Next project: a walking humanoid robot for university robotics groups. They want a full-size body with two arms and gripping hands, to run their own walking and handling software on. We'd build 20 a year and sell them at about €150,000 each. We're a small machine shop with a few fitters. There is no money for moulds, dies or casting patterns, and nobody here lays up composites, so plan around that.

It should be about as tall as an adult and walk straight through a lab door 2.0 m high and 0.8 m wide. Aim for 66.5 kg with hands and batteries, because people will carry it when it is switched off, and give them something to hold. Each hand has to handle 5 kg, also at arm's length. It works indoors on level floors, between 10 and 30 °C. The labs' other equipment runs on 48 V, so this should too. I want at least an hour of walking on a charge, and changing a battery mustn't shut the computer down.

Students will be standing around it. Whoever hits the stop, next to the robot or across the room, has to have the motors dead within a second. It mustn't fold up on anyone when that happens, or drop what it is holding.

---

## What a body on one leg asks of its joints

1. **Size the joints for 76 kg.** That is my estimate of the finished robot, above the 66.5 kg target. Each leg is about 12 kg. Standing on one leg, the hip roll carries (52 kg × 0.141 m + 12 kg × 0.282 m) × 9.81 = 105 N m. Two 5 kg loads add 14.

2. **Check every axis against a hard use.** There are 31 driven axes, and 16 more in the hands.

| Axis | Needs, N m | Rated / peak, N m |
|---|---|---|
| Hip pitch | about 40, straight leg lifted | 62 / 147 |
| Hip roll | 119, one leg, laden | 125 / 185 |
| Hip yaw, waist yaw | inertia when upright | 52 / 107 |
| Knee | about 90, laden squat; 110, one leg bent by 60° | 62 / 147 |
| Ankle pitch | 76 × 9.81 × 0.158 = 118, on one foot's toe tips | 76 / 167 |
| Ankle roll | 76 × 9.81 × 0.048 = 36, on the foot's edge | 32 / 70 |
| Waist pitch | 83 from 10 kg at arm's length, plus the body | 180 / 300 |
| Waist roll | 45 from 5 kg held out sideways, plus the arm | 86 / 150 |
| Shoulder pitch, roll | 5 × 9.81 × 0.725 = 36, plus about 20 for the arm | 52 / 107 |
| Arm twist, elbow | 20, plus about 6 for the forearm | 29 / 54 |
| Forearm twist | about 4 | 5 / 12 |
| Wrist swing | 3.7, or 4.0 with the palm bent, plus about 0.6 for the hand | 6 / 10 |
| Wrist bend | 2.3, plus the hand | 3 / 8 |
| Neck pitch; yaw | about 2.4; inertia | 4.5 / 10; 5 / 12 |
| Finger base; tip | 47 N of grip at 34 mm takes 1.6 at the base | 0.55 / 1.6; 0.2 / 0.6 |

## Strong drives in thin limbs

3. **Build fifteen rotary drives in three sizes.** Each combines a frameless motor, a strain wave reducer, a brake, an encoder and our turned housing. Complete joint modules would save fitting hours, but we would pay another maker's assembly fifteen times, against the price aim. The large drive gives 0.75 N m × 120 × 0.69 = 62 N m.

4. **Turn the hips through cranks.** Two large drives in line on the hip axis need 2 × 87 = 174 mm, and the pelvis side plates are 116 mm apart. So the drives sit above the axis, one ahead of the other. Each turns its hip by a 30 mm crank, a link and an equal lever. At the worst angle of 34° the link carries 147 / (0.030 × sin 34°) = 8.8 kN, or 68 MPa on a 16 × 8 mm bush. These parts are 42CrMo4 steel.

5. **Push the hip roll with a screw.** The large rotary drive gives half the torque needed. A 5.3 kN roller screw actuator inside the thigh, whose line passes 23.6 mm from the roll pin, gives 125 N m with the leg upright, and 99 with it 30° out.

6. **Keep the knee and ankle slim.** The knee drive lies across the thigh, 98 mm above the knee, and works through a crank and link. Two 1 kN actuators in the shin push 38 mm behind the ankle and 16 mm either side of its middle. With the shin upright they pitch the foot together with 76 N m; against each other they roll it with 32. One rotary drive per ankle axis would be weaker in pitch, with 62 N m, and put more mass at the foot.

## A waist that carries the arms' reach

7. **Use a spine and two struts.** Three stacked drives would be simpler, but pitch needs well over 83 N m, and the large drive gives 62. Instead a rigid spine stands on the yaw drive and ends in a gimbal. Two rigid struts hold the chest 155 mm further forward, and rams in the chest slide their upper ends. Actuators in the struts would put moving rods and leads in the open waist.

8. **Steady the spine twice.** The struts tilt it with up to 290 N m. A second bearing 37 mm above the drive takes 290 / 0.037 = 7.8 kN, against its 11.4 kN.

## Metal bones, printed skin

9. **Separate frame and covers.** A load-bearing composite shell needs moulds and lay-up, and we have neither. Milled 7075 beams carry the legs, and a box of 6061 plates makes the chest. The limb and head covers are PA12 with 2.5 mm walls, printed from powder, so their hooks and pegs need no tooling.

10. **Take mass out where it is hidden.** The hip roll and knee pins and the spine ends are drilled, and the pelvis and chest decks have windows.

11. **Give people handles.** Two stand beside the neck and one on the pelvis, all screwed through to metal. The head and the backpack have their own, which are not for lifting the robot.

## A grip that survives a power cut

12. **Put thumb and fingers on one palm.** A thumb fixed to the forearm would leave its place when the wrist bends. Here the whole grip turns together. Worm servos hold it without current; with rubber at a friction of 0.8, a pinch holds 2 × 0.8 × 47 = 75 N against the load's 49 N.

13. **Brake what keeps it standing, and what holds the load.** All 31 driven axes outside the hands have spring-applied brakes. Without them on forearm twist, wrist swing and neck, a load would swing down in the shut hand when the current goes, and the head would nod. The brakes make the hollow actuators of forearms and neck 10 mm longer. The flat swing servo is 20 mm longer, for its brake and its 6 N m. A button under the chest's front edge and a radio handset work one safety relay. The computer brings the robot to rest, and after 0.5 s two contactors cut all 47 drives.

14. **Carry two batteries.** Each is 48 V, 10 Ah. One is fixed in the chest and one lifts off the back. Diodes join them, so either feeds the computer alone.

15. **Run one cable down each limb.** It carries 48 V, 12 V and CAN through hollow shafts and past the drives, with a short tail to each board on its way. Fuses stand where the section drops.

## Making

- **Turned:** drive housings and shafts, pins, spine ends, tube plugs. The seat and journal of each drive's cable tube are cut in one chucking.
- **Milled:** beams, hip walls, yokes, links. Pockets have cutter radii, and a link's two eyes are reamed in one set-up.
- **Laser-cut, some folded:** chest floor and deck, hoods, panel. The screw holes of floor and deck are drilled in jigs.
- **Powder printed:** covers, palms, fingers.
- **Sawn:** cleats, posts, hexagon pins.
- **Bought:** motors, reducers, brakes, linear actuators, servos, bearings, batteries, computer, cameras, safety relay.

## Assembly and service

1. Build and test the fifteen drives.
2. Preload each hip block on the bench, slide it in under the pelvis deck, then fit the waist housing and floor.
3. Build feet, shins and thighs, and pin the legs on.
4. Set up the spine and struts.
5. Fit out the chest floor, lower it onto the waist, and add sides, deck, hoods and backpack.
6. Fit the neck and head.
7. Build the arms outward, threading cables before each joint closes; test the stop and zero the encoders.

Limb lids snap off, and four bolts free the chest panel for access to battery and computer.

## Check against the brief

- **Door:** met in size, with 1.80 m on straight legs and about 0.63 m over the hands. That leaves 85 mm each side for sway in walking, to be tested.
- **Mass, 66.5 kg:** missed by 9.5 kg on my estimate, and by 12 with the larger shoulder drives below. The handles are there, but two people would then carry about 39 kg each, so a hoist is better. Its weight centres near the pelvis handle, so two webbing slings, 50 mm wide, come in the box. Each is drawn tight round a thigh above the knee, where the beam backs the cover, and comes off before the robot walks. Four can then carry it lying down, two at the neck and two at the slings, about 20 kg each; would you accept the extra mass then?
- **5 kg a hand:** not shown yet close in: with the forearm level, the elbow needs 20 + 6 = 26 N m against 29 rated, about a tenth spare on an estimated forearm, whose mass has to be worked out. With the palm bent, the wrist swing needs about 4.6 N m, just more than a 4.5 N m servo gives, so it has one of 6. Missed as a steady load at arm's length: the shoulder needs about 56 N m against 52 rated, so it is a short move until both its axes get the large drive: 62 N m, for some 2.5 kg in all. That takes a wider shoulder drum, and shoulders about 10 mm further back to clear the rams' actuators; the margin is a tenth at best, so weigh the finished arm first.
- **48 V:** met; 12 V for logic and fingers is converted on board.
- **An hour's walking:** 20 Ah / 15 A = 1.3 h, or 1.2 h with the reserve below, to be tested.
- **Battery change:** met for the backpack, as long as the chest battery still has charge. Both drain together, so the computer parks the robot at 1 Ah each, half an hour's supply for its 12 V side at 72 W.
- **Stop within a second:** met by design at 0.5 s. Staying upright when stopped in mid-step is to be tested. Until it passes, also with the lab's software crashed, the robot walks only on a slack strap from a rolling gantry, which we buy in and send with it, and which may not fit the door: its size must be settled against that opening first.
- **Holding the load:** to be tested. The grip stays shut, and the brakes of wrist swing and forearm twist hold 10 and 12 N m, against about 4.6 and 4. The shoulder brake's 56 N m has no margin with 5 kg at full reach; the large drive's holds 1.2 × 120 = 144.
- **Indoor heat:** a fan cools each thigh; to be tested at 30 °C.
- **20 a year without moulds:** met for moulds, since every part we make is machined, cut, bent or printed. The number isn't shown: 20 × 15 = 300 drives a year fall to a few fitters, so add up their hours.
- **Price:** not costed; parts and labour must be priced against the €150,000 before release. Shared drive sizes, own drive assembly and tool-free covers serve it.
- **Own software:** the computer reaches all 47 drives over six CAN lines. The labs' interface, and how the computer's limits hold while their programs run, are still to be worked out.
- **Other weak spots:** deep squats, standing on one bent leg, and standing on the toes or a foot's edge exceed the rated torques and must be short. The computer brings the robot to rest on both feet and brakes it 10 °C before heat cuts a joint's current, or a leg gives way. So far only our fifteen drives report their heat; the bought hip roll and ankle actuators must be specified to do so too. The larger shoulder drives bring the hip roll to 119 + 2.5 × 9.81 × 0.141 = 122 N m on one laden leg, against 125 rated, so the finished robot's weight must confirm it. The armour stops inward hip roll at about 14°, and the computer refuses combined arm and wrist moves that would collide.

The model below doesn't have the larger shoulder drives yet. Don't build from it before they are settled.

design.py (build123d, millimetres) builds the pieces and their assembly, and ends with product, the parts list, where each made piece names the folder of its shop programs. Its other words: bodies: what moves as one, the first standing still; joins: how the copies of a body hold; joints: a tree, each at 0 in the pose drawn; stops: copies that meet at the end of a range; loops: pins that close a linkage; couples: gears, screws, belts and cables; springs: their two ends; cables: drawn only; order: each copy with the way it comes from, and how far; show: about six seconds of the product at work; yearly: how many are made in a year; spec: the ratings, loads, sizes and flows of such a product; drives: what moves each axis; tools: tool points with their payload; balances: it walks, flies, swims or balances. Part 1 of 6:

FILE: design.py
"""Blue boxy humanoid, 1.79 m: 31 driven axes and two hands. x forward, y to the robot's left, z up."""

import functools
import math
from collections import defaultdict
from typing import NamedTuple

from build123d import *


# ---------------------------------------------------------------- Pose, degrees
THIGH_LEAN, SHIN_LEAN = 14, 10  # knee forward of the hip, and of the ankle
ARM_BACK, ARM_OUT, ELBOW_BEND = 10, 5.3, 29

# ---------------------------------------------------------------- Skeleton
HIP_Y = 141  # half the leg spacing
KNEE = (-28, -390)  # x, z in the thigh, from the hip
SHIN_KNEE = (-28, 338)  # x, z in the shin, from the ankle
ANKLE_HEIGHT = 55
CHEST_RISE = 439  # underside of the chest above the hip axis
SPINE_X, WAIST_PIVOT = -147, -13  # the gimbal lies this far under the chest
SHOULDER = (-28, 200, 170)  # in the chest
ELBOW = (5, -310)  # x, z in the upper arm, from the shoulder
WRIST_Z, PALM_PIN = -340, (35, -35)  # swing axis from the elbow; y, z of the bend axis from there
NECK = (-6, 348)  # x, z of the pitch axis in the chest

# ---------------------------------------------------------------- Materials and finishes
AL6061, AL7075, AL5052 = "aluminium 6061-T6", "aluminium 7075-T6", "aluminium 5052-H32"
CRMO, CASE_STEEL, INOX, INOX_304 = "alloy steel 42CrMo4", "case-hardening steel 16MnCr5", "stainless steel 303", "stainless steel 304"
POM, PA12, RUBBER, FOAM_SHEET = "acetal (POM)", "PA12", "rubber", "foam"
BLUE, DARK, GREY, BLACK = "#35466b paint", "#474747 paint", "#474747 plastic", "black plastic"
BRIGHT, POLISHED, BLACKENED = "stainless steel", "polished aluminium", "blackened steel"

# ---------------------------------------------------------------- Fits and fasteners
RUN, PRESS, BOND, LEAD_IN = 0.05, 0.03, 0.05, 0.5
JOURNAL, SEAT, SMALL_SEAT = 0.01, 0.02, 0.01  # bearing journals (m5) are larger, and their seats (N7; M6 for the 6802) smaller
SLIP = 0.02  # a bearing ring or code disc that slides on by hand, and is bonded
HEAVY_PRESS, PRINT_PLAY, PIN_PLAY = 0.08, 0.2, 0.02  # large caps and cable bushes are tighter; a print has more play; a dowel slips into its second piece
PINS = {3: (8, 3), 4: (12, 6)}  # dowels that clock a flange and carry its torque: length, and how far they stand out
PULL_THREAD = {8: 5, 10: 6, 12: 6}  # in dowels that can only be reached from one end
WALL = 2.5  # printed armour
PITCH = {2: 0.4, 2.5: 0.45, 3: 0.5, 4: 0.7, 5: 0.8, 6: 1, 8: 1.25, 10: 1.5, 12: 1.75}
CLEARANCE = {2: 2.4, 2.5: 2.9, 3: 3.4, 4: 4.5, 5: 5.5, 6: 6.6, 8: 9}
CAP_HEAD = {2: 3.8, 2.5: 4.5, 3: 5.5, 4: 7, 5: 8.5, 6: 10, 8: 13}  # ISO 4762
HEX_KEY = {2: 1.5, 2.5: 2, 3: 2.5, 4: 3, 5: 4, 6: 5, 8: 6}
SUNK_HEAD = 2.24  # ISO 10642: head diameter over thread diameter


# ---------------------------------------------------------------- Joint drives
class Brake(NamedTuple):
    name: str
    d: float
    disc_d: float
    holds: float  # N m
    watts: float  # while it pulls in; the driver then keeps it open with a quarter of that


class Drive(NamedTuple):
    """One size of joint drive. Its mounting face lies on z = 0, the output looks up and the motor hangs below."""

    size: int  # strain wave frame size
    od: float
    mount_circle: float
    mount_screw: float
    tie_screw: float
    output_d: float
    output_circle: float
    tooth_circle: float
    case: float  # length of the output bearing's outer ring
    spline: float  # width of the circular spline
    stator_d: float
    stack: float
    winding: float  # overhang of the end windings
    gap_d: float
    rotor_bore: float
    tail_d: float
    motor_nm: float
    ratio: int
    rated: float
    peak: float
    speed: float
    brake: Brake

    @property
    def flange(self):
        return -self.case - self.spline

    @property
    def stack_top(self):
        return self.flange - 1 - self.winding

    @property
    def stack_end(self):
        return self.stack_top - self.stack

    @property
    def back(self):
        """Outer face of the housing's end wall."""
        return self.stack_end - self.winding - 3.5

    @property
    def board(self):
        return self.back - BOARD_SEAT

    @property
    def has_carrier(self):
        """A brake that is wider than the board is closed by a plate, which carries the board."""
        return self.brake.d > BOARD_D

    @property
    def rear(self):
        """Where the housing ends."""
        return self.board + CARRIER_T * self.has_carrier

    @property
    def end(self):
        return self.board - BOARD_T - COVER_H


# The brakes hold 144, 56 and 35 N m at the outputs. A knee carries 90 in a laden squat, and 110 on one leg bent by 60 degrees.
LARGE_BRAKE, SMALL_BRAKE = Brake("Large brake", 60, 57, 1.2, 8), Brake("Brake", 38, 37, 0.35, 5)
# The reducers pass on 65 to 70% of the motor's torque. Peak is what the driver allows for a second; the motors run at 5200, 6000 and 3800 rpm.
LARGE = Drive(25, 90, 81, 4, 4, 62, 44, 63.5, 33, 10, 70, 10, 5, 51, 40, 76, 0.75, 120, 62, 147, 260, LARGE_BRAKE)
MEDIUM = Drive(20, 76, 69, 3, 3, 52, 36, 50.8, 31, 7.5, 60, 10, 4.5, 43, 33, 66, 0.5, 160, 52, 107, 225, SMALL_BRAKE)
SMALL = Drive(17, 62, 56, 3, 2.5, 42, 24, 43.2, 30, 6.5, 50, 14, 4, 35, 26, 54, 0.42, 100, 29, 54, 228, SMALL_BRAKE)
OUTPUT_FACE, OUTPUT_BACK, OUTPUT_SCREW = 1, -11, 4
ROTOR_BEARING, TUBE_BEARING, ROTOR_BORE = (15, 24, 5), (10, 15, 3), 11.5  # 6802 and 6700
CABLE_TUBE, TUBE_FIT, TUBE_HEAD = (10.8, 8), 11, (13, 1.5)  # its shank and bore; its seat in the output flange, and the head that it stops on
CAGE_BUSH, DRUM_BUSH, ELBOW_BUSH, PLATE_BUSH, HEAD_BUSH = (16, 15), (10, 12), (10, 9), (10, 6), (16, 3)  # hole and length
BRAKE_H, BRAKE_GAP, DISC_T, DISC_HUB = 6, 0.2, 1.5, 17.8
SHAFT_SEAL = (18, 24, 3)  # between the reducer's grease and the motor
MOTOR_RING, MOTOR_POLES = (31, 37), 20  # as many poles as the rotor has
CODE_DISC, CODE_HUB, CODE_TRACKS, CODE_GAP = 29, (11.4, 1.8), (18.9, 26.1), 1.3  # the output's nonius disc, and how far its face lies from the board
TIE_ANGLES, TIE_SEAT, TIE_LENGTH, HOUSING_FLANGE = (15, 75, 105, 165), 23.5, 30, 11  # eight screws clamp the circular spline with 1.5 to 2 times the peak torque
BOARD_D, BOARD_T, BOARD_BORE, BOARD_CIRCLE, BOARD_SEAT, COVER_H = 54, 1.6, 11, 46, 10.7, 6
BOARD_REST, CARRIER_D, CARRIER_T, CARRIER_CIRCLE, COVER_SEAT = 38, 74, 2.7, 67, 2  # the board lies on metal outside the first diameter
LEAD_WAY, LEAD_R, WIDE_LEAD_R, LEAD_NOTCH = 5.5, 22, 32, (-23, 0)  # three phases of 1.6 abreast and two thin pairs: their way, its radius beside either brake, and its end in the board
PLUG_R = 21
PLUG_NOTCH, BUS_NOTCH = (-7.6, 14.2), (-4, 6)  # in the cover: for the plug, and opposite for the bus that passes by

# ---------------------------------------------------------------- Pelvis, from the hip axis
PELVIS_X, PELVIS_Y, PELVIS_LOW, PELVIS_TOP = 193, 85, -20, 135
NOSE_X, NOSE_TOP, NOSE_HANDLE_X = 128, 161, 160  # raised front of the pelvis
LID_X, LID_Y, LID_TOP = -188, 76, 148
RECESS_X, SIDE_IN, SIDE_OUT, SIDE_LOW = 45, 58, 66, -31
CHEEK_T, CHEEK_Y, CHEEK_TOP, BLOCK_Y, BLOCK_TOP = 10, 107, 65, 100, 29
HIP_COLLAR_D, HIP_SEAL = 53, (35, 47, 7)  # the collar round the hip's shaft holds a DIN 3760 seal
PLUG_Z, PLUG_AF, PLUG_H, PLUG_THREAD = 102, 41, 12, 24
DECK_TOP, DECK_END, FLOOR_TOP, FLOOR_Y = 145, 173, -25, 68
DECK_WINDOWS = [((-66, -4), (-22, 50)), ((6, 46), (-50, 22)), ((116, 163), (-40, 40))]
HIP_DRIVE, HIP_WALL_Y, WEB_T, DRIVE_SEAT = (47, 84), 30, 8, 6  # x, z of the pitch drive, and the wall that it hangs on
HIP_WALL = [(-30, FLOOR_TOP), (44, FLOOR_TOP), (44, -14, 10), (94, 45), (94, PELVIS_TOP), (2, PELVIS_TOP), (2, 52, 10), (-30, 27)]
HIP_LEVER = {1: 125, -1: 175}  # left and right: lever and link meet at 34 degrees or more all through the range
OUTER_TAPER, INNER_TAPER = (25, 47, 15), (20, 42, 15)  # 32005 and 32004
OUTER_TAPER_Y, INNER_TAPER_Y, HIP_HEX, HIP_BORE, LEVER_Y = 84, 21, 21, 10, (47, 57.5, 70)
CRANK_D, CRANK_RIM, CRANK_BORE, CRANK_T, CRANK_R = 68, 80, 30, 7.5, 30
LINK_PIN, LINK_T, LINK_EYE, LINK_WAIST, LINK_GAP, LINK_CHAMFER = 16, 8, 12, 6.5, 0.25, 0.3  # 8.7 kN at the most, and 68 MPa on the bushes
LINK_BUSH, PIN_BUSH, BUSH_PLAY = (16, 18, 8), (10, 12, 6), 0.06
SPACER, SPACER_PINS, SPACER_SCREWS = ((20, 44), (-23, 28)), [(26, -16), (38, 22)], [(37, -5), (30, 11)]  # x, z
HIP_NUT, SIDE_HOLLOW = (32, 9.6, 1), (-34, (-5, 17), 14)  # diameter, height, pitch; x, z from and to, width
SIDE_SCREWS, SIDE_SCREW_Y = (-34, 0, 34), 62
WALL_SCREWS, WALL_FEET = (8, 86), (-24, 37)  # x along the hip wall
REAR_COVER_SCREWS = [(-174, -56), (-174, 56)]
SPLITTER, SPLITTER_SCREWS = ((-103, -69), (-22, 62), 11), [(-85, -15), (-85, 55)]  # hangs under the trunk's gland
OUTLET_X, OUTLET_Y, OUTLET_PITCH = -98, -16.5, 10.5  # its row of sockets
OUTLETS = ("right cell", "left hip pitch", "inertial unit", "left leg", "right leg", "waist yaw", "right hip pitch", "left cell")
WAIST_FACE, WAIST_BEARING, WAIST_HOUSING, WAIST_LUGS = 90, 122, (76, 82, 86), (32, 38)  # the yaw drive's face and the second bearing's; diameters; x, y of the screws
IMU, IMU_SCREWS = (40, 24, 5), [(-16, 0), (16, 0)]

# ---------------------------------------------------------------- Hip and thigh, from the hip centre
KNUCKLE_R, KNUCKLE_W, KNUCKLE_NECK, STUB_D = 22, 36, 30, 36
YOKE_X, COLLAR_D, COLLAR_TOP, HIP_CAP = 28, 64, -37, (30, 9)
THIGH_X, THIGH_Y, THIGH_TOP = (-56, 53), 55, -58
THIGH_TIP = [(53, -303), (24, -378), (-20, -382), (-56, -347)]
PAD_X, PAD_Y, PAD_Z = -76, 33, (-215, -110)
KNEE_R, KNEE_Y, KNEE_CAP, KNEE_CAP_Y = 24, 23.7, 36, 42.5
ROLL_ARM, ROLL_DOWEL, ROLL_SLOT, ROLL_DRIVE = 24, 10, (11, -40), (66, -5, 55)  # lever, its pin, the slot's width and inner end; the actuator's diameter and ends
ROLL_BUSH, KNEE_NEEDLE, JOINT_PIN = (20, 23, 10), (20, 28, 20), 20  # 52 MPa at peak; NK20/20, 18 of its 28 kN at peak
PULL_GROOVE, PIN_BORE, PIN_BORE_END = (3, 1.2), 10, -2  # a puller grips under the heads of the roll and knee pins, which are drilled from their far ends
THRUST_WASHER, THRUST_SEAT = (20.2, 35, 1.5), 1.3  # each side of knuckle and knee
YAW_BEARING, YAW_BEARING_TOP = (60, 78, 10), -61
BEAM_X, WINDOW_X, TOP_PLATE_LOW, TOP_PLATE_Y = (-53, 50), (-47, 44), -74, 43
YAW_FACE, YAW_PLATE_T, YAW_PLATE_Y, TOP_SCREWS, YAW_SCREWS = -166, 8, 40, (-17, 27), (-17, 5, 27)
CAGE_X, CAGE_Y, CAGE_WINDOW, TRUNNION, ROD_WAY = 43, 28, (33.5, -150, -79), (2, -139), 44
CAGE_SLOT, CAGE_ACCESS = (16, -4), 8  # the rod slides in from the side: width, and y of the centre of the slot's end; the driver's holes over the yaw screws
YOKE_SCREWS, YOKE_PINS = [(x, y) for x in (-14, 14) for y in (-22, 22)], [(-26, 0), (26, 0)]
KNEE_DRIVE, KNEE_WEB_Y, KNEE_WEB_TOP = (-1.5, -292), 34, -232
KNEE_ARM, KNEE_ARM_ANGLE, KNEE_LINK, LINK_HEAD = 32, 60, 90, (20, 1.3)
SHELL_SCREWS, PAD_PEGS, PEG = [(0, -125)], [(-14, -147), (14, -147)], 10  # y, z in the thigh's back
THIGH_FAN, THIGH_FAN_AT, AIR_WAY, PAD_VENTS = (40, 10, 32, 38, 3), (5, -189), 36, (5, 8, 11)  # under the pad, whose underside has so many slots, their width and pitch
RAIL_WINDOWS = [(5, -116), THIGH_FAN_AT]  # in the front rail
THIGH_HOOKS, HOOK = ((-100, -210, -335), (-100, -220)), (12, 1.4, 15, 0.8)  # where the lid snaps in; width, thickness, length, barb

# ---------------------------------------------------------------- Shin and foot, from the ankle centre
SHIN_X, SHIN_Y, SHIN_Z, SHIN_R = (-82, 21), 34.5, (23, 307), 20
FORK_Y, FORK_FOOT = (24, 31.5), (-62, 6)
ANKLE_FORK, ANKLE_R, ANKLE_PIN, ANKLE_HEAD = (15.3, 24), 14, 10, (18, 4)
FOOT_X, FOOT_Y, FOOT_TOP, FOOT_RECESS = 21, 48, -17, (30, -22)
TOE_ROOT, TOE_TIP, TOE_HIGH, TOE_TIP_Y = 32, 158, (35, 9), 26
HEEL, HEEL_D, HEEL_W, HEEL_ROD_D, HEEL_ROD_Y, HEEL_SLOPE = (-97, -37), 36, 70, 14, 15, 55
HEEL_COLLAR_D, HEEL_COLLAR, HEEL_BAR, HEEL_SEAT = 24, (46, 56), 12, -8  # along the rods, from the heel's axis
HEEL_SPIGOT, ANKLE_DRIVE, PIN_LEAD_X = (12, 5), 170, -25.5  # diameter and depth in the yoke; length of an actuator's case
PIN_LEAD_WAY, YOKE_BUSH, YOKE_BACK, PIN_FLAT = 7, (5, 6), 14, (4, 4.4)  # the load pin's lead and where it comes out; the height and width of its keeper's flat
SHIN_BEAM_X, SHIN_BEAM_Y, SHIN_WEB, SHIN_FLANGE, SHIN_TOP_T = (-78, 15), 18, 2, 4, 8
SHIN_KINK, SHIN_SOLID, KEEL_T, KEEL_Y, KEEL_X = 102, (45, 74), 8, 8, (-52, -21)  # the rear flange slopes from this height into the solid foot; between the rods it is a keel
ANCHOR, ANCHOR_FLARE = (11, 8), 26  # the rib that hangs the actuators' boss from the top: radius and half thickness; its half length up there
SHIN_PEGS, SHIN_PEG, SHIN_HOOKS = [(10, 130), (-10, 275)], 7, (85, 180, 280)
SHIN_CABLE, SHIN_WINDOWS = (0, -12), (125, 180, 235)
ANKLE_ROD_Y, ANKLE_ROD_TOP, ANKLE_ROD_FOOT, EYE_SEAT, EYE_T = 16, (-40, 282), (-38, 4), 10, 3.5
CROSS, LUG_X, FOOT_GROOVE, FOOT_SCREWS, FOOT_SCREW_SEAT = (12, 15, 10), 19, -36, [(-10, 0), (10, 0)], 6.5
YOKE_THROAT, LOAD_PIN_PLAY, LOAD_PIN_THREAD = (-33, -13, 20), 0.03, (4, 6)  # x, z and radius under the arch; the pin slides in, and is drawn by a thread in its front end
TOE_PIN, TOE_Y, TANG, TOE_LIFT = (13, -43), 27, (14, 8, 15), 8  # tang: width, radius, tail
TOE_SPRING, TOE_SPRING_Y, TOE_SPRING_Z, SPRING_SEAT = (10, 20), (17, 37), -28.5, 3  # diameter and free length; two press on each toe with 0.63 kN
TOE_POCKETS, SOLE_T = [((41, 82), 20), ((86, 130), 10)], 1.5
STUD, STUD_X, SOLE_GAP = (12, 6), -13.5, 0.5  # two rubber studs under the block

# ---------------------------------------------------------------- Waist, from the hip axis
BALL_D, STRUT_D, CUP_D, SPINE_CUP_D, CUP_TOP = 42, 36, 64, 66, 192
SPINE_BALLS, SPINE_TUBE = (190, 408), (212, 383)
STRUT_Y, STRUT_FOOT, STRUT_HEAD, STRUT_NECK = 36, (82, 188), (8, 412), 22
TRUNK, TRUNK_D, TRUNK_GLAND = (-85, 0), 8, 16
LEAD_FEET, LEAD_D, LEAD_GLAND, LEAD_PLUG = [(-150, -58), (-150, 58)], 6, 12, (15, 170)  # plug: degrees off the rear, height
STRUT_WALL, SPIGOT, SPINE_SHANK, SPINE_NECK = 3, (31, 20), (45, 146, 170), 28  # shank: diameter, from and to
SPINE_BORE, SPINE_BORE_TOP = 16, 400  # through the foot, and so far up into the head
SPINE_LAPS, SPINE_SHOULDER = (60, 30), 34  # the lower lap carries up to 130 N m of bending and the upper one 40; the tube stops on this diameter
SPINE_PIN, SPINE_PINS, FOOT_PIN = (6, 35), (158, 232, 368), 60  # cross pins that carry the yaw torque up the spine, and the lowest one's length
CARTRIDGE, STRUT_CELL, STRUT_CELL_CIRCLE = (50, 30, 4), (56, 12), 40  # ball socket: diameter, below and above the centre
CARTRIDGE_FLATS = (46, 14)  # for a spanner: width and height
GIMBAL, GIMBAL_PIN, SOCKET_BORE, SOCKET_FLANGE = (22.7, 21, 9.5), 10, 55, (88, 77, 5)
GIMBAL_BUSH, SOCKET_FLATS, SOCKET_SET = (12, 14, 7, 20), -22, 28.4  # with its flange; the flats that these bear on begin here; x of the set screws
RAM_TOP, RAM_SEAT, RAM_DRIVE_X, RAM_DRIVE = 84, 16, 18, (36, 140, 24)  # in the chest; diameter, length, screw spacing
GUIDE_X, GUIDE_Y, GUIDE_H = (-32, 48), 76, 40
RIB, RIB_X, RIB_SCREWS = (8, 20), (-6, 42), (-92, -36, 36, 92)  # under the deck, either side of the rams' actuators

# ---------------------------------------------------------------- Chest, from its underside
CHEST_X, CHEST_Y, CHEST_H, NOTCH_X, CHEST_DECK = (-223, 277), 115, 343, (-105, 162), 283
SIDE_PLATE = [(-161, 0), (208, 0), (243, 36), (243, 302), (122, 302, 8), (101, 316), (-138, 316), (-161, 293)]
SIDE_PLATE_T, LIFTING_EYE, SHOULDER_RING = 11, (88, 292, 18), (122, 155, 6)
PANEL, PANEL_BOLT_Y, PANEL_BOLT_Z, PANEL_BOLT = (110, 5, 338), 88, (69, 272), (20, 6)
PACK_X, PACK_Y, PACK_Z, PACK_HANDLE_X = -279, 85, (26, 236), -250
HANDLE_D, HANDLE_R, HANDLE_WASHER = 10, 15, (5.3, 15, 1.2)
SMALL_HANDLE, WIDE_HANDLE, DECK_HANDLE = (78, 44), (106, 45), (-20, 64)  # span and height; x, y on the deck
SHEET, BEND_R, PLATE_T, DECK_T, SIDE_SKIN = 1.2, 1.2, 5, 4, 2
CHEST_WINDOWS = [((-203, -130), (-58, -8)), ((-203, -130), (8, 58)), ((188, 236), (-34, 34)), ((188, 256), (60, 104)), ((188, 256), (-104, -60)),
                 ((-190, -132), (66, 102)), ((-190, -132), (-102, -66))]  # in the deck under the hoods
SIDE_POCKETS = [
    [(-153, 8), (-104, 8), (-104, 288), (-153, 288)], [(162, 8), (204, 8), (235, 40), (235, 294), (162, 294)], [(41, 19), (157, 19), (157, 265), (41, 265)],
    [(-99, 19), (36, 19), (36, 137), (3, 104), (-59, 104), (-99, 144)], [(-99, 236), (36, 236), (36, 265), (-99, 265)]]
CLEAT, CLEAT_X, CLEAT_SCREWS, CLEAT_STUDS = 12, (-100, 157), (-85, 6, 30, 142), (-65, *RIB_X, 122)
POST, POST_SCREW, RAIL_Y, RAIL_SCREW_Z = (10, -11, 5), -7, 64, (69, 200)
RAIL, RAIL_Z, RAIL_LIP, PACK_PLUG, PACK_LATCH = (76, 6), (52, 225), (6, 2), (15, 10, 8), (18, 36)
RAIL_LEAD, LATCH_ROOT, LATCH_TAB, FINGER_ROOM = (3, 14), 72, (11, 44, 6), (-27, 4, 46)  # taper and its length; the tab's set-back, top and lap; x, play each side and roof
CELLS, PACK_SKIN, GUARD_T, FOAM = (40.2, 146, 150), 2, 2, 4  # two nested layers of 21700 cells; the case's back; the foam is squeezed to 3
SHOULDER_FACE, SHOULDER_MOUNT_T, SHOULDER_SCREWS = 120, 10, 100
BULKHEAD_FOOT, BULKHEAD_SCREWS = 22, (14, 90)
BATTERY, COMPUTER, POWER_BOARD = (170, 90, 130, 150), (212, 88, 110, 40), (-155, 100, 170, 6)  # x, then sizes
BOARD_POSTS = (-14, 33)  # x of two more standoffs, behind the plugs in the power board's middle
FANS, FAN, CONTACTORS = [(93, -45), (93, 45)], (60, 15, 50, 57, 4), [(-85, -72), (-85, 72)]  # a fan has its side, height, screw spacing, duct and thread
FUSE, CONVERTER, CHOPPER, LUG_T = (-178, -78), (-172, 78), (95, -90), 5
NARROW_BOX, WIDE_BOX = (22, 26), (36, 22)  # width and height
SOCKETS = {  # on the power board
    "backpack": (-38, 0), "battery": (-38, 22), "fuse": (-38, 44), "drives": (-38, -22), "converter": (-38, -48), "charger": (-41, 68), "trunk": (0, 0), "left arm": (8, -28), "right arm": (8, 16),
    "left ram": (8, -54), "right ram": (8, 44), "chopper": (10, 72), "trunk signals": (20, 0), "computer": (42, 20), "stop": (42, -3), "neck": (42, -21), "left coil": (42, -40), "right coil": (42, 42),
    "left fan": (42, -56), "right fan": (42, 58)}
STOP_BUTTON, STOP_RISE, STOP_RELAY = (243, 0), 26, (-78, 0)  # the button lies under the chest's front edge, where a palm reaches it and the head doesn't
STOP_WELL, STOP_PROUD, STOP_LUGS = 50, 8, [(0, -35), (0, 35)]  # the well round its head, and how far that stands out
POWER_SWITCH, SWITCH_BODY, VENTS, CHARGE_INLET = (-92, 46), (16, 28), (-62, -42), (-207, 0)

# ---------------------------------------------------------------- Upper arm, from the shoulder; y points outward
DRUM_D, DRUM_X, DRUM_SLOT, DRUM_FOOT = 118, 53, (20.5, 47, 203), (35, -67)  # slot: half width, from and to in degrees
DRUM_CAP, DRUM_BOSS, STUB = (96, 8), (52, 18), 50
ARM_X, ARM_Y, ARM_LOW, TWIST_STUB = 78, 47.5, -269, 34
ROLL_FACE, ROLL_WALL_T, BRACKET_BAR, DRUM_WALL, CAP_SPIGOT, CAP_WALL = 36, 8, (-54, -39, 10), 2.5, (88, 3), 2
BRACKET_CUP, BRACKET_BACK = (77, 83, 15), (-50, 22)  # round the roll drive: bore, diameter and x of its rim; y and half width of its flat back
DRUM_SCREWS, DRUM_CABLE = [(x, y) for x in (-40, 40) for y in (-27, 27)], (-12, 0)
DRUM_REAR_SCREWS = [(x, y) for x in (-12, 12) for y in (-16, 16)]  # up to 52 mm behind the front pair, so that the pitch torque pries no plate
ROLL_LOOP = 43  # radius of the cable's loop in the drum
TUBE_D, TUBE_WALL, TUBE_SEAT, TUBE_LAP, TUBE_SINK, ARM_TOP_T, TWIST_FACE = 75, 2.5, 70.8, 14, 0.2, 6, -258
ARM_SEATS, ARM_LIP, ARM_HOOKS = (15, 15), 2, (-95, -170, -245)

# ---------------------------------------------------------------- Forearm, from the elbow
ELBOW_R, ELBOW_Y, ELBOW_CHEEK, ELBOW_CAP = 34, 28, (28.5, 38.5), (61, 58.5)
BASE_D, BASE_Z, BASE_BLOCK = 97, (-85, -79), (30, -42)
BAND_D, BAND_LOW, CUFF_D, CUFF_Z = 95, -135, 92, (-347, -302)
CAP_BORE, ARM_FUSE, ARM_FUSE_AT = 58.5, (10, 20, 10), (-15, -2)  # leaves 2.25 round the elbow's motor for the flat bus; the fuse lies on the twist drive's cover
ELBOW_FACE, CAP_SEAT, CHEEK_SCREWS, FOREARM_TUBE = 25, 3, (-16, 16), (-316, -104)
FOREARM_SEATS, BAND_SCREWS, CUFF_SCREW = (24, 45), [(-43, 0), (43, 0)], (4, 8, -309)
TWISTER, TWISTER_FLANGE, TWISTER_OUTPUT = (56, 57), (76, 10, 66), (44, 32, 10)  # hollow actuator of forearm and neck, with its brake

# ---------------------------------------------------------------- Hand, from the wrist; y points to its back
WRIST_X, WRIST_Y, WRIST_BLOCK, WRIST_FACE = 15, (-3, 36), (-52, -15.5), 21  # half width, y over its ears, z without them, and y of its face behind the palm
WRIST_EAR, BEND_PLAY = 12, 0.5  # radius of an ear; between the block and the hand that turns round it
PALM_X, PALM_Y, PALM_Z, PALM_NOTCH = 39.5, (-13, 12), (-50, 12), -18
PALM_CAP, PALM_CAP_SPIGOT = (13, 2), (10, 4)  # the heads at both ends of the palm's pin
FINGER, FINGER_PITCH, THUMB, THUMB_Y, KNUCKLE_GAP = (25, 22, 34, 32), 27, (32, 20, 32, 24), -60, 3  # width, thickness, both lengths; the thumb's y is from the palm's pin
THUMB_SEAT, THUMB_SEAT_TAPER = (20, -70, 17), (12, -57)  # half width, y of its end from the palm's pin, half height; half width at that end, and y where it is full
THUMB_SEAT_R, EAR_ROOM = 52, (-62, -2.5)  # its inner face, about the palm's pin; y and z to which it is hollow for the block's ear
PALM_DIP = (-41, -2, 4)  # y, z and radius: the palm's cheeks dip to pass under the swing servo, and bare the wrist block there
THUMB_LEAD = ((-2, -28), (-11, -10), (-47, -10), (-57, 0))  # y, z of its groove in one cheek


class Servo(NamedTuple):
    """A servo with a hollow output; its axis is x, and its case reaches along z."""

    width: float
    thick: float
    reach: float
    hub: float
    hexagon: float
    screws: tuple = ()


WRIST_SERVO, PALM_SERVO = Servo(40, 34, 41, 18, 10, ((-12, 0), (12, 0))), Servo(24, 25, 50, 15, 8)  # they pitch the neck and bend the wrist
SWING_SERVO = Servo(22, 30, 90, 20, 12, ((-6, 0), (6, 0)))  # flat and long, so that the thumb's seat can rise beside it
KNUCKLE_SERVO, FINGER_SERVO = Servo(18, 14, 26, 9, 5), Servo(14, 12, 26, 7, 4)  # at the base of each digit, and at its tip
KNUCKLE_PLATE = (2, 10, 18)  # thickness, width, and reach from the axis: two of them take the hexagon's torque into a first segment
SWING_SERVO_Y, PALM_SERVO_SCREW, FINGER_SERVO_SCREW, WRIST_LEAD = 17, 44, 21, (10, 18)
HAND_CONVERTER, HAND_CONVERTER_X = (20, 32, 12), -18
PAD_T, TIP_TAPER, PAD_EDGE, PAD_FROM = 1, 6, 3, -8.5  # rubber pads on what grips: how far from the sides, and from the axis

# ---------------------------------------------------------------- Head, from the neck's pitch axis
NECK_X, NECK_Y, NECK_EAR, NECK_CAP = 30, 24, (16, 35, -17), (22, 4)
NECK_CHEEK = (51, 6, -36, -24.5)  # half length, thickness, and z of its shoulders and of its top
NECK_COLLAR, NECK_COLLAR_Z, NECK_POST = 92, (21, 43), 84
HEAD_X, HEAD_Y, HEAD_Z, HEAD_R = (-99, 162), 63, (110, 210), 18
NAPE_X, NAPE_Y, NAPE_Z, NAPE_HANDLE_X = -157, 58, (90, 176), -124
EAR_X, EAR_Y, EAR_Z, EAR_R, EAR_BLEND, EAR_DISC = (-103, 28), 103, (41, 176), 12, 3, (-53, 93, 84, 5)
STRIP_X, STRIP_T = (-34, 16), 1.5
EAR_CAMERA, EAR_MICROPHONE, HEAD_LAMP, CAMERA, BUTTON_D = (83, 155), (83, 119), (43, 130), (24, 6), 10
TURRET_X, TURRET_RING, TURRET_COLLAR, TURRET_BOX, TURRET_EYE, TURRET_DOME = 113, (68, 87), (76, 73), (30, 32, 25), 50, (30, 7)
HEAD_PLATE_T, HEAD_SCREWS, NECK_SCREWS = 3, [(x, y) for x in (-86, 150) for y in (-54, 54)], [(x, y) for x in (-22, 22) for y in (-16, 16)]
HUB_X, HUB = 60, (36, 44, 16)
EAR_PORT, SPEAKER, INSERT, TURRET_SCREWS = 70, (-53, 78.5, 23, 6), (5, 8), (-22, 22)

# ---------------------------------------------------------------- Sketches and features
ADD, CUT, KEEP = Mode.ADD, Mode.SUBTRACT, Mode.INTERSECT
SKETCH_PLANE = {"x": Plane.YZ, "y": Plane.XZ, "z": Plane.XY}
AXIS = {"x": Vector(1, 0, 0), "y": Vector(0, 1, 0), "z": Vector(0, 0, 1)}
piece = functools.cache


def polar(r, angle, centre=(0, 0)):
    return centre[0] + r * math.cos(math.radians(angle)), centre[1] + r * math.sin(math.radians(angle))


def bolt_circle(d, count, start=0, centre=(0, 0)):
    return [polar(d / 2, start + 360 * k / count, centre) for k in range(count)]


def grid(us, vs):
    return [(u, v) for u in us for v in vs]


def moved(places, *centres):
    return [(u + du, v + dv) for du, dv in centres for u, v in places]


def both(size):
    return -size, size


def point(axis, place, level):
    """The point at `place` in the sketch plane across `axis`, at that coordinate along it."""
    return SKETCH_PLANE[axis].from_local_coords(place) + AXIS[axis] * level


def facing(axis, place=(0, 0), level=0, way=1, angle=0):
    """The place of a piece whose z looks along that axis, or against it."""
    across = SKETCH_PLANE[axis].from_local_coords(polar(1, angle))
    return Plane(point(axis, place, level), x_dir=across, z_dir=AXIS[axis] * way).location


def heading(start, end):
    return math.degrees(math.atan2(end[1] - start[1], end[0] - start[0]))


def closed(runs):
    """A face from runs of one point (a corner) or three (an arc), joined by straight lines."""
    edges = []
    for run, following in zip(runs, runs[1:] + runs[:1]):
        if len(run) == 3:
            edges.append(Edge.make_three_point_arc(*run))
        if (following[0] - run[-1]).length > 1e-6:
            edges.append(Edge.make_line(run[-1], following[0]))
    return Face(Wire(edges))


def outline(*corners):
    """A polygon. A third number rounds that corner, or chamfers it if negative."""
    points, runs = [Vector(c[0], c[1]) for c in corners], []
    for k, corner in enumerate(corners):
        here, r = points[k], corner[2] if len(corner) > 2 else 0
        back, on = (points[k - 1] - here).normalized(), (points[(k + 1) % len(points)] - here).normalized()
        half = math.radians(back.get_angle(on)) / 2
        if r > 0:
            reach = r / math.tan(half)
            runs.append([here + back * reach, here + (back + on).normalized() * (r / math.sin(half) - r), here + on * reach])
        else:
            runs += [[here - back * r], [here - on * r]] if r else [[here]]
    return closed(runs)


def belt(*circles):
    """The outline that runs anticlockwise round circles (u, v, r); it passes a circle of negative r on the other side."""
    headings, runs = [], []
    for (u, v, r), (u2, v2, r2) in zip(circles, circles[1:] + circles[:1]):
        headings.append(math.degrees(math.atan2(v2 - v, u2 - u) - math.asin((r2 - r) / math.hypot(u2 - u, v2 - v))))
    for k, (u, v, r) in enumerate(circles):
        sweep = (headings[k] - headings[k - 1]) % 360 - 360 * (r < 0)
        runs.append([Vector(polar(r, headings[k - 1] - 90 + sweep * t, (u, v))) for t in ((0, 0.5, 1) if r else (0,))])
    return closed(runs)


def rect(us, vs, r=0):
    return outline((us[0], vs[0], r), (us[1], vs[0], r), (us[1], vs[1], r), (us[0], vs[1], r))


def disc(d, centre=(0, 0)):
    return Face(Wire.make_circle(d / 2, Plane(origin=centre)))


def slot(start, end, width):
    return belt((*start, width / 2), (*end, width / 2))


def hexagon(across_flats, start=0):
    return outline(*bolt_circle(across_flats / math.cos(math.pi / 6), 6, start))


def pad(axis, span, sketch, mode=ADD):
    """Extrudes a sketch between two coordinates along x, y or z."""
    face = Pos(AXIS[axis] * span[0]) * SKETCH_PLANE[axis].location * sketch
    extrude(face, amount=abs(span[1] - span[0]), dir=AXIS[axis] * math.copysign(1, span[1] - span[0]), mode=mode)


def block(xs, ys, zs, mode=ADD):
    pad("z", zs, rect(xs, ys), mode)


def turn(*profile, axis="z", at=((0, 0),), mode=ADD):
    """Revolves a profile of (radius, coordinate along the axis) about each of the places."""
    section = profile[0] if isinstance(profile[0], Face) else outline(*profile)
    for place in at:
        origin, radial = point(axis, place, 0), SKETCH_PLANE[axis].x_dir
        revolve(Plane(origin, x_dir=radial, z_dir=radial.cross(AXIS[axis])).location * section, Axis(origin, AXIS[axis]), mode=mode)


def ring(bore, d, span, axis="z", at=((0, 0),), mode=ADD):
    turn((bore / 2, span[0]), (d / 2, span[0]), (d / 2, span[1]), (bore / 2, span[1]), axis=axis, at=at, mode=mode)


def holes(axis, places, d, span):
    ring(0, d, span, axis, places, CUT)


def stepped(axis, places, face, way, *steps):
    """Cuts holes of (radius, depth) steps into the face at that coordinate."""
    profile = [(0, 0), *steps, (0, steps[-1][1])]
    turn(*[(r, face + math.copysign(depth, way)) for r, depth in profile], axis=axis, at=places, mode=CUT)


def seat(axis, places, d, face, depth):
    """A bore with a lead-in; the sign of depth is its direction."""
    stepped(axis, places, face, depth, (d / 2 + LEAD_IN, 0), (d / 2, LEAD_IN), (d / 2, abs(depth)))


def tapped(axis, places, m, face, depth):
    """Blind threads, drilled three pitches deeper."""
    core = (m - PITCH[m]) / 2
    stepped(axis, places, face, depth, (m / 2, 0), (m / 2, abs(depth)), (core, abs(depth)), (core, abs(depth) + 3 * PITCH[m]))


def reamed(axis, places, d, face, depth):
    """Blind holes for pins; the drill goes on a little past the reamer."""
    drill = round(d - 0.2, 1) / 2
    stepped(axis, places, face, depth, (d / 2, 0), (d / 2, abs(depth)), (drill, abs(depth)), (drill, abs(depth) + 0.6))


def sunk(axis, places, m, face, depth):
    """Clearance holes, countersunk for ISO 10642."""
    rim, r = SUNK_HEAD * m / 2, CLEARANCE[m] / 2
    stepped(axis, places, face, depth, (rim, 0), (r, rim - r), (r, abs(depth)))


def counterbored(axis, places, m, face, depth, head_depth):
    """Clearance holes, counterbored for ISO 4762."""
    rim, r = CAP_HEAD[m] / 2 + 0.25, CLEARANCE[m] / 2
    stepped(axis, places, face, depth, (rim, 0), (rim, head_depth), (r, head_depth), (r, abs(depth)))


def ball(d, centre=(0, 0, 0), mode=ADD):
    with Locations(centre):
        Sphere(d / 2, mode=mode)


def hooks(axis, places, level, reach, mode=ADD):
    """Snap hooks on a lid that looks along x or y, at (inner face of the wall, z, side of the wall); or the recesses that they catch in.
    Both are ramped at 45 degrees, so the lid is drawn home and can be prised off; each hook holds 12 N."""
    width, thick, length, barb = HOOK
    catch, deep = length - 4, barb + 0.3
    hook = [(-0.1, 0), (-0.1, catch - 0.1), (barb, catch + barb), (barb, catch + barb + 0.5), (-0.4, length), (-0.1 - thick, length), (-0.1 - thick, 0)]
    profile, half = (hook, width / 2) if mode == ADD else ([(0, catch), (deep, catch + deep), (deep, length), (0, length)], width / 2 + 0.5)
    for wall, z, side in places:
        corners = [(wall + side * out, level + reach * along) for out, along in profile]
        pad("z", (z - half, z + half), outline(*[corner if axis == "y" else corner[::-1] for corner in corners]), mode)


def mount_holes(drive, centre=(0, 0), start=30):
    return bolt_circle(drive.mount_circle, 6, start, centre)


def output_holes(drive, centre=(0, 0), start=0):
    return bolt_circle(drive.output_circle, 6, start, centre)


def mount_pins(drive, centre=(0, 0)):
    return [polar(drive.mount_circle / 2, angle, centre) for angle in both(60)]


def output_pins(drive, start=0):
    return bolt_circle(drive.output_circle, 2, start + 90)


def mounting(axis, drive, face, depth, centre=(0, 0)):
    """The screw and dowel holes through a wall that a drive hangs behind."""
    sunk(axis, mount_holes(drive, centre), drive.mount_screw, face, depth)
    holes(axis, mount_pins(drive, centre), drive.mount_screw + PIN_PLAY, (face, face + depth))


def drill_point(r, depth, next_r):
    """The steps that a drill leaves past its reamer, where a smaller hole goes on."""
    return (r, depth), (r, depth + 0.6), (next_r, depth + 0.6 + (r - next_r) / math.tan(math.radians(118 / 2)))


def pin_holes(axis, places, face, way):
    """Blind holes that slip over the dowels of an output flange."""
    reamed(axis, places, OUTPUT_SCREW + PIN_PLAY, face, way * (PINS[OUTPUT_SCREW][1] + 0.5))


def tie_holes(drive):
    return [polar(drive.mount_circle / 2, side * angle) for angle in TIE_ANGLES for side in both(1)]


def threads(axis, places, m, face, depth, male=False, pitch=None):
    """The threads of a bought piece, for the parts list."""
    return [{"male": male, "d": m, "pitch": pitch or PITCH[m], "from": list(point(axis, p, face)), "to": list(point(axis, p, face + depth))} for p in places]


# ---------------------------------------------------------------- Standard parts
@piece
def make_cap_screw(m, length):
    with BuildPart() as screw:
        turn((0, -length), (m / 2, -length), (m / 2, 0), (CAP_HEAD[m] / 2, 0), (CAP_HEAD[m] / 2, m), (0, m))
        pad("z", (0.4 * m, m), hexagon(HEX_KEY[m]), CUT)
    return screw.part


@piece
def make_sunk_screw(m, length):
    rim = SUNK_HEAD * m / 2
    with BuildPart() as screw:
        turn((0, -length), (m / 2, -length), (m / 2, m / 2 - rim), (rim, 0), (0, 0))
        pad("z", (-0.4 * m, 0), hexagon(0.62 * m), CUT)
    return screw.part


@piece
def make_set_screw(m, length):
    with BuildPart() as screw:
        turn((0, -length), (m / 2, -length, -0.12 * m), (m / 2, 0), (0, 0))
        pad("z", (-0.6 * m, 0), hexagon(m / 2), CUT)
    return screw.part


@piece
def make_bush(bore, outer, length):
    """A wrapped bush comes oversize, and is pressed into a hole of its nominal size."""
    return make_sleeve(bore + BUSH_PLAY, outer + PRESS, length)


@piece
def make_dowel(d, length):
    with BuildPart() as pin:
        turn((0, 0), (d / 2, 0, -0.1 * d), (d / 2, length, -0.1 * d), (0, length))
    return pin.part


@piece
def make_pull_dowel(d, length):
    """Its threaded end lies on z = 0."""
    with BuildPart() as pin:
        add(make_dowel(d, length))
        holes("z", [(0, 0)], PULL_THREAD[d], (0, 10))
    return pin.part


@piece
def make_sleeve(bore, d, width):
    """Needle bearings, washers, seals, magnet rings, rubber studs and urethane springs."""
    with BuildPart() as sleeve:
        ring(bore, d, (0, width))
    return sleeve.part


@piece
def make_cable_bush(hole, length):
    """Lines a hole in metal; its collar lies on z = 0."""
    bore, shank, collar = hole / 2 - 1, (hole + HEAVY_PRESS) / 2, hole / 2 + 1
    with BuildPart() as bush:
        turn((bore, -length), (shank, -length, -0.3), (shank, 0), (collar, 0), (collar, 1), (bore, 1))
    return bush.part


@piece
def make_taper_ring(size, outer):
    """The cup, with its back on z = 0, or the cone with its rollers and cage."""
    bore, d, width = size
    race, slope = bore / 2 + 0.28 * (d - bore), math.tan(math.radians(16))
    with BuildPart() as half:
        if outer:
            turn((race, 0), (d / 2, 0, -0.3), (d / 2, width - 3.5), (race + slope * (width - 3.5), width - 3.5))
        else:
            turn((bore / 2, 0), (bore / 2 + 2.5, 0), (bore / 2 + 2.5, 1.5), (race + slope * 1.5 - 0.1, 1.5), (race + slope * (width - 3) - 0.1, width - 3), (race, width - 2), (race, width), (bore / 2, width))
    return half.part


@piece
def make_bearing_ring(size, outer):
    """One ring of a rolling bearing; the rolling elements and seals go with the outer one."""
    bore, d, width = size
    race = bore / 2 + 0.16 * (d - bore)
    with BuildPart() as half:
        if outer:
            turn((race + 0.2, 0), (d / 2, 0, -0.3), (d / 2, width, -0.3), (race + 0.2, width))
        else:
            ring(bore, 2 * race, (0, width))
    return half.part


# ---------------------------------------------------------------- Joint drive, all
CARRIER_SCREWS = bolt_circle(CARRIER_CIRCLE, 4, 45)


def lead_way(drive):
    return -(WIDE_LEAD_R if drive.has_carrier else LEAD_R), 0

@piece
def make_motor_housing(drive):
    bore, back, seat_top = (drive.stator_d + BOND) / 2, drive.back, drive.back + 1.5 + ROTOR_BEARING[2]
    flange_end, bearing, brake = drive.flange - HOUSING_FLANGE, (ROTOR_BEARING[1] - SMALL_SEAT) / 2, (drive.brake.d + BOND) / 2
    rim, screws = (CARRIER_D / 2, CARRIER_SCREWS) if drive.has_carrier else (BOARD_D / 2, bolt_circle(BOARD_CIRCLE, 3))
    skirt = [(drive.tail_d / 2, back, -0.5), (rim, back)] if drive.tail_d > 2 * rim else []
    with BuildPart() as housing:
        turn((bore, drive.flange, -LEAD_IN), (drive.od / 2, drive.flange, -0.3), (drive.od / 2, flange_end, -0.3), (drive.tail_d / 2, flange_end), *skirt,
             (rim, drive.rear, -0.3), (brake, drive.rear, -LEAD_IN), (brake, back), (bearing - 1.5, back), (bearing - 1.5, back + 1.5),
             (bearing, back + 1.5), (bearing, seat_top, -LEAD_IN), (bore - 1, seat_top), (bore - 1, drive.stack_end), (bore, drive.stack_end))
        ring(2 * bearing + 5, 2 * bore - 2, (back + 2.5, seat_top), mode=CUT)  # room for the end windings
        tapped("z", tie_holes(drive), drive.tie_screw, drive.flange, TIE_SEAT - TIE_LENGTH - 1.6 * PITCH[drive.tie_screw])
        tapped("z", screws, 2.5, drive.rear, 6.5)
        pad("z", (drive.rear, back + 2.5), slot(lead_way(drive), (2 - brake, 0), LEAD_WAY), CUT)  # the brake's leads join the motor's here
    return housing.part


@piece
def make_board_carrier():
    """Its pilot stands round the brake's disc; the board lies on z = 0."""
    pilot, rim = LARGE_BRAKE.d / 2, CARRIER_D / 2
    with BuildPart() as carrier:
        turn((BOARD_REST / 2, 0), (rim, 0, -1), (rim, CARRIER_T), (pilot, CARRIER_T), (pilot, CARRIER_T + 1.2, -0.3), (pilot - 1, CARRIER_T + 1.2), (pilot - 1, CARRIER_T), (BOARD_REST / 2, CARRIER_T))
        holes("z", CARRIER_SCREWS, CLEARANCE[2.5], (0, CARRIER_T))
        holes("z", bolt_circle(BOARD_CIRCLE, 3), 2.5, (0, CARRIER_T))
        pad("z", (0, 2 * CARRIER_T), slot(lead_way(LARGE), (-BOARD_D / 2, 0), LEAD_WAY), CUT)
    return carrier.part


@piece
def make_rotor_shaft(drive):
    journal, hub, bore = (ROTOR_BEARING[0] + JOURNAL) / 2, (drive.rotor_bore - BOND) / 2, ROTOR_BORE / 2
    nose, tail, bearing_top = OUTPUT_BACK - 0.2, tube_shoulder(drive) + 0.5, drive.back + 1.5 + ROTOR_BEARING[2]
    with BuildPart() as shaft:
        turn((bore, nose), (journal, nose, -LEAD_IN), (journal, seal_end(drive)), (9, seal_end(drive)), (9, drive.stack_top + 1.5), (hub + 1, drive.stack_top + 1.5),
             (hub + 1, drive.stack_top), (hub, drive.stack_top), (hub, drive.stack_end, -LEAD_IN), (9, drive.stack_end), (9, bearing_top), (journal, bearing_top),
             (journal, tail, -0.3), (bore, tail))
    return shaft.part


@piece
def make_rotor_spacer(drive):
    """Stands on the wave generator's hub, and is the shoulder of the front bearing's inner ring."""
    bore, low, top = (ROTOR_BEARING[0] + JOURNAL + RUN) / 2, wave_hub(drive), OUTPUT_BACK - ROTOR_BEARING[2]
    with BuildPart() as spacer:
        turn((bore, low, -0.3), (DISC_HUB / 2, low), (DISC_HUB / 2, top), (bore, top))
    return spacer.part


def wave_hub(drive):
    return 3 - drive.case


def tube_shoulder(drive):
    return tube_end(drive) + CODE_HUB[1] + TUBE_BEARING[2]


def tube_end(drive):
    return drive.board + CODE_GAP


def seal_end(drive):
    return drive.flange - SHAFT_SEAL[2]


@piece
def make_cable_tube(drive):
    """Pressed into the output flange up to its head. Its far end runs in a bearing in the rotor, and carries the code disc against that bearing."""
    (shank, bore), (head, height), fit, journal = CABLE_TUBE, TUBE_HEAD, (TUBE_FIT + PRESS) / 2, (TUBE_BEARING[0] + JOURNAL) / 2
    shoulder, end = tube_shoulder(drive), tube_end(drive)
    with BuildPart() as tube:
        turn((bore / 2, 0), (head / 2, 0), (head / 2, -height), (fit, -height), (fit, OUTPUT_BACK + 1), (shank / 2, OUTPUT_BACK + 0.5), (shank / 2, shoulder), (journal, shoulder),
             (journal, end, -0.2), (bore / 2, end))
    return tube.part


@piece
def make_driver_board():
    with BuildPart() as board:
        pad("z", (0, BOARD_T), disc(BOARD_D))
        holes("z", [(0, 0)], BOARD_BORE, (0, BOARD_T))
        holes("z", bolt_circle(BOARD_CIRCLE, 3), 2.7, (0, BOARD_T))
        pad("z", (0, BOARD_T), slot(LEAD_NOTCH, (-BOARD_D, 0), LEAD_WAY), CUT)
    return board.part


@piece
def make_drive_cover():
    screws = bolt_circle(BOARD_CIRCLE, 3)
    with BuildPart() as cover:
        turn((BOARD_BORE / 2, COVER_H), (BOARD_D / 2, COVER_H, -0.5), (BOARD_D / 2, 0), (BOARD_D / 2 - 1.3, 0), (BOARD_D / 2 - 1.3, COVER_H - 1.3), (BOARD_BORE / 2, COVER_H - 1.3))
        ring(0, 7.4, (0, COVER_H - 1), at=screws)
        counterbored("z", screws, 2.5, COVER_H, -COVER_H, COVER_H - COVER_SEAT)
        block((-BOARD_D, -PLUG_R), both(LEAD_WAY / 2), (0, COVER_H - 2), CUT)  # for the motor's leads
        block(PLUG_NOTCH, (-BOARD_D, 4 - PLUG_R), (0, COVER_H), CUT)
        block(BUS_NOTCH, (PLUG_R - 4, BOARD_D), (0, COVER_H), CUT)
    return cover.part


@piece
def make_reducer_case(drive):
    race, cup = drive.output_d / 2 + 0.1, drive.tooth_circle / 2 + 1.5
    with BuildPart() as case:
        turn((race, 0), (drive.od / 2, 0, -0.3), (drive.od / 2, -drive.case), (cup, -drive.case), (cup, OUTPUT_BACK), (race, OUTPUT_BACK), (race, -8), (race + 2, -6), (race, -4))
        holes("z", mount_holes(drive), drive.mount_screw, (0, -9))
        holes("z", mount_pins(drive), drive.mount_screw - PRESS, (0, -9))
        counterbored("z", tie_holes(drive), drive.tie_screw, 0, -drive.case, -drive.flange - TIE_SEAT)
    return case.part


@piece
def make_circular_spline(drive):
    """One pilot centres it in the case and one in the motor housing; its shield holds the shaft seal."""
    teeth, spigot, pilot, seal = drive.tooth_circle / 2 + 0.4, drive.stator_d / 2, drive.tooth_circle / 2 + 1.5, SHAFT_SEAL[1] / 2
    under, shield = drive.flange - 0.9, drive.flange - 0.1
    with BuildPart() as spline:
        turn((teeth, 1.5 - drive.case), (pilot, 1.5 - drive.case, -0.3), (pilot, -drive.case), (drive.od / 2, -drive.case), (drive.od / 2, drive.flange), (spigot, drive.flange), (spigot, under),
             (seal + 1, under), (seal + 1, seal_end(drive)), (seal, seal_end(drive)), (seal, shield), (teeth, shield))
        holes("z", tie_holes(drive), CLEARANCE[drive.tie_screw], (-drive.case, drive.flange))
    return spline.part


@piece
def make_reducer_output(drive):
    race, bore = drive.output_d / 2, TUBE_FIT / 2
    with BuildPart() as flange:
        turn((bore, OUTPUT_FACE), (race, OUTPUT_FACE, -0.3), (race, -4), (race + 2, -6), (race, -8), (race, OUTPUT_BACK), (10.5, OUTPUT_BACK), (10.5, OUTPUT_BACK + 1), (bore, OUTPUT_BACK + 1))
        holes("z", [(0, 0)], TUBE_HEAD[0] + 0.2, (OUTPUT_FACE, -TUBE_HEAD[1]))
        holes("z", output_holes(drive), OUTPUT_SCREW, (OUTPUT_FACE, OUTPUT_FACE - 9))
        holes("z", output_pins(drive), OUTPUT_SCREW - PRESS, (OUTPUT_FACE, OUTPUT_FACE - 9))
    return flange.part


@piece
def make_flexspline(drive):
    wall, seat_r, boss = drive.tooth_circle / 2, (ROTOR_BEARING[1] + SLIP) / 2, drive.tooth_circle * 0.32
    with BuildPart() as cup:
        turn((seat_r, OUTPUT_BACK), (boss, OUTPUT_BACK), (boss, OUTPUT_BACK - 0.8), (wall + 0.3, OUTPUT_BACK - 0.8), (wall + 0.3, drive.flange + 0.5), (wall - 0.5, drive.flange + 0.5),
             (wall - 0.5, OUTPUT_BACK - 1.6), (boss, OUTPUT_BACK - 1.6), (boss, OUTPUT_BACK - 5), (seat_r, OUTPUT_BACK - 5, -LEAD_IN))
    return cup.part


@piece
def make_wave_generator(drive):
    rim, bore, hub = drive.tooth_circle / 2 - 0.6, (ROTOR_BEARING[0] - PRESS) / 2, SHAFT_SEAL[0] / 2
    with BuildPart() as plug:
        turn((bore, seal_end(drive)), (hub, seal_end(drive), -0.3), (hub, drive.flange + 1), (rim, drive.flange + 1), (rim, -drive.case), (rim - 6, -drive.case), (rim - 6, -drive.case - 2),
             (11, -drive.case - 2), (11, wave_hub(drive)), (bore, wave_hub(drive)))
    return plug.part


@piece
def make_stator(drive):
    rim, gap = drive.stator_d / 2, drive.gap_d / 2
    top, end = drive.stack_top, drive.stack_end
    with BuildPart() as stator:
        turn((gap, top + drive.winding, -1), (rim - 2, top + drive.winding, -1), (rim - 2, top), (rim, top), (rim, end), (rim - 2, end), (rim - 2, end - drive.winding, -1), (gap, end - drive.winding, -1))
    return stator.part


@piece
def make_brake(brake):
    """Coil, springs and a lined armature; it lets go of the disc when it has current."""
    bore = DISC_HUB / 2 + 0.4
    with BuildPart() as body:
        turn((bore, 0), (brake.d / 2, 0, -0.3), (brake.d / 2, -BRAKE_H), (bore, -BRAKE_H))
    return body.part


@piece
def make_brake_disc(brake):
    """Its hub is pressed on up to the rotor's bearing, and holds the cable tube's; its lip centres the motor's ring and shields the code disc from it."""
    bore, lip, face, rim = (ROTOR_BEARING[0] - PRESS) / 2, (MOTOR_RING[0] - BOND) / 2, -BRAKE_H - BRAKE_GAP, brake.disc_d / 2
    seat_r, seat_top = (TUBE_BEARING[1] + SLIP) / 2, face - DISC_T + TUBE_BEARING[2] + 0.5
    with BuildPart() as plate:
        turn((bore, 1.5), (DISC_HUB / 2, 1.5), (DISC_HUB / 2, face), (rim, face), (rim, face - DISC_T), (lip, face - DISC_T), (lip, face - 2 * DISC_T),
             (lip - 0.5, face - 2 * DISC_T), (lip - 0.5, face - DISC_T), (seat_r, face - DISC_T, -0.3), (seat_r, seat_top), (bore, seat_top))
    return plate.part


@piece
def make_code_disc():
    """Its two magnetic tracks look at the board, from z = 0."""
    bore, (hub, height) = (TUBE_BEARING[0] + JOURNAL + SLIP) / 2, CODE_HUB
    with BuildPart() as plate:
        turn((bore, 0), (CODE_DISC / 2, 0), (CODE_DISC / 2, DISC_T - 0.1), (hub / 2, DISC_T - 0.1), (hub / 2, height), (bore, height))
    return plate.part


@piece
def make_rotor(drive):
    with BuildPart() as rotor:
        ring(drive.rotor_bore, drive.gap_d - 1.2, (drive.stack_end, drive.stack_top))
    return rotor.part


# ---------------------------------------------------------------- Pelvis
def wall_screws(xs):
    """Places along both hip walls, which stand point-symmetric."""
    return [(side * x, side * (HIP_WALL_Y + WEB_T / 2)) for side in (1, -1) for x in xs]


DECK_SCREWS = grid(SIDE_SCREWS, both(SIDE_SCREW_Y)) + wall_screws(WALL_SCREWS)
FLOOR_SCREWS = grid(SIDE_SCREWS[::2], both(SIDE_SCREW_Y)) + wall_screws(WALL_FEET)
STRUT_FEET = grid([STRUT_FOOT[0]], both(STRUT_Y))
CELL_SCREWS = [p for foot in STRUT_FEET for p in bolt_circle(STRUT_CELL_CIRCLE, 3, 0, foot)]
NOSE_SCREWS = grid([NOSE_HANDLE_X], both(WIDE_HANDLE[0] / 2))
HOUSING_SCREWS, HOUSING_PINS = grid(both(WAIST_LUGS[0]), both(WAIST_LUGS[1])), [(-20, -40), (20, 40)]


@piece
def make_pelvis_deck():
    """Carries the hip walls and the waist drive from below and the struts on top."""
    span, edge = (PELVIS_TOP, DECK_TOP), WALL + 0.3
    with BuildPart() as deck:
        pad("z", span, rect((LID_X + edge, DECK_END), both(LID_Y - edge), 3))
        for xs, ys in DECK_WINDOWS:
            pad("z", span, rect(xs, ys, 8), CUT)
        holes("z", [(SPINE_X, 0)], SPINE_CUP_D - 1, span)
        sunk("z", moved(HOUSING_SCREWS, (SPINE_X, 0)), 5, DECK_TOP, PELVIS_TOP - DECK_TOP)
        holes("z", moved(HOUSING_PINS, (SPINE_X, 0)), 4 + PIN_PLAY, span)
        sunk("z", DECK_SCREWS, 4, DECK_TOP, PELVIS_TOP - DECK_TOP)
        holes("z", CELL_SCREWS, 5, span)
        holes("z", NOSE_SCREWS, CLEARANCE[5], span)
        holes("z", REAR_COVER_SCREWS, 4, span)
        holes("z", [TRUNK], TRUNK_GLAND, span)
        holes("z", LEAD_FEET, LEAD_GLAND, span)
        sunk("z", SPLITTER_SCREWS, 3, DECK_TOP, PELVIS_TOP - DECK_TOP)
    return deck.part


@piece
def make_pelvis_lid():
    span = (DECK_TOP, LID_TOP)
    with BuildPart() as lid:
        block((LID_X, NOSE_X - 0.3), both(LID_Y), (PELVIS_TOP, LID_TOP))
        chamfer(lid.edges().group_by(Axis.Z)[-1], 1)
        block((LID_X + WALL, NOSE_X), both(LID_Y - WALL), (PELVIS_TOP, DECK_TOP), CUT)
        holes("z", [(SPINE_X, 0)], SPINE_CUP_D + 0.6, span)  # it lifts over all three cups
        holes("z", STRUT_FEET, CUP_D + 0.6, span)
        holes("z", [TRUNK], TRUNK_GLAND + 0.4, span)
        holes("z", LEAD_FEET, LEAD_GLAND + 0.4, span)
    return lid.part


def pelvis_box(end):
    """The hollow box at one end of the pelvis; it slides on from that end, under the deck."""
    gap, roof = RECESS_X + 0.2, (PELVIS_TOP - WALL, PELVIS_TOP)
    block(sorted((end * gap, end * PELVIS_X)), both(PELVIS_Y), (PELVIS_LOW, PELVIS_TOP))
    block(sorted((end * (gap + WALL), end * (PELVIS_X - WALL))), both(PELVIS_Y - WALL), (PELVIS_LOW + WALL, roof[0]), CUT)
    block(sorted((0, end * 100)), both(SIDE_OUT - 0.5), (PELVIS_LOW + WALL, PELVIS_TOP), CUT)
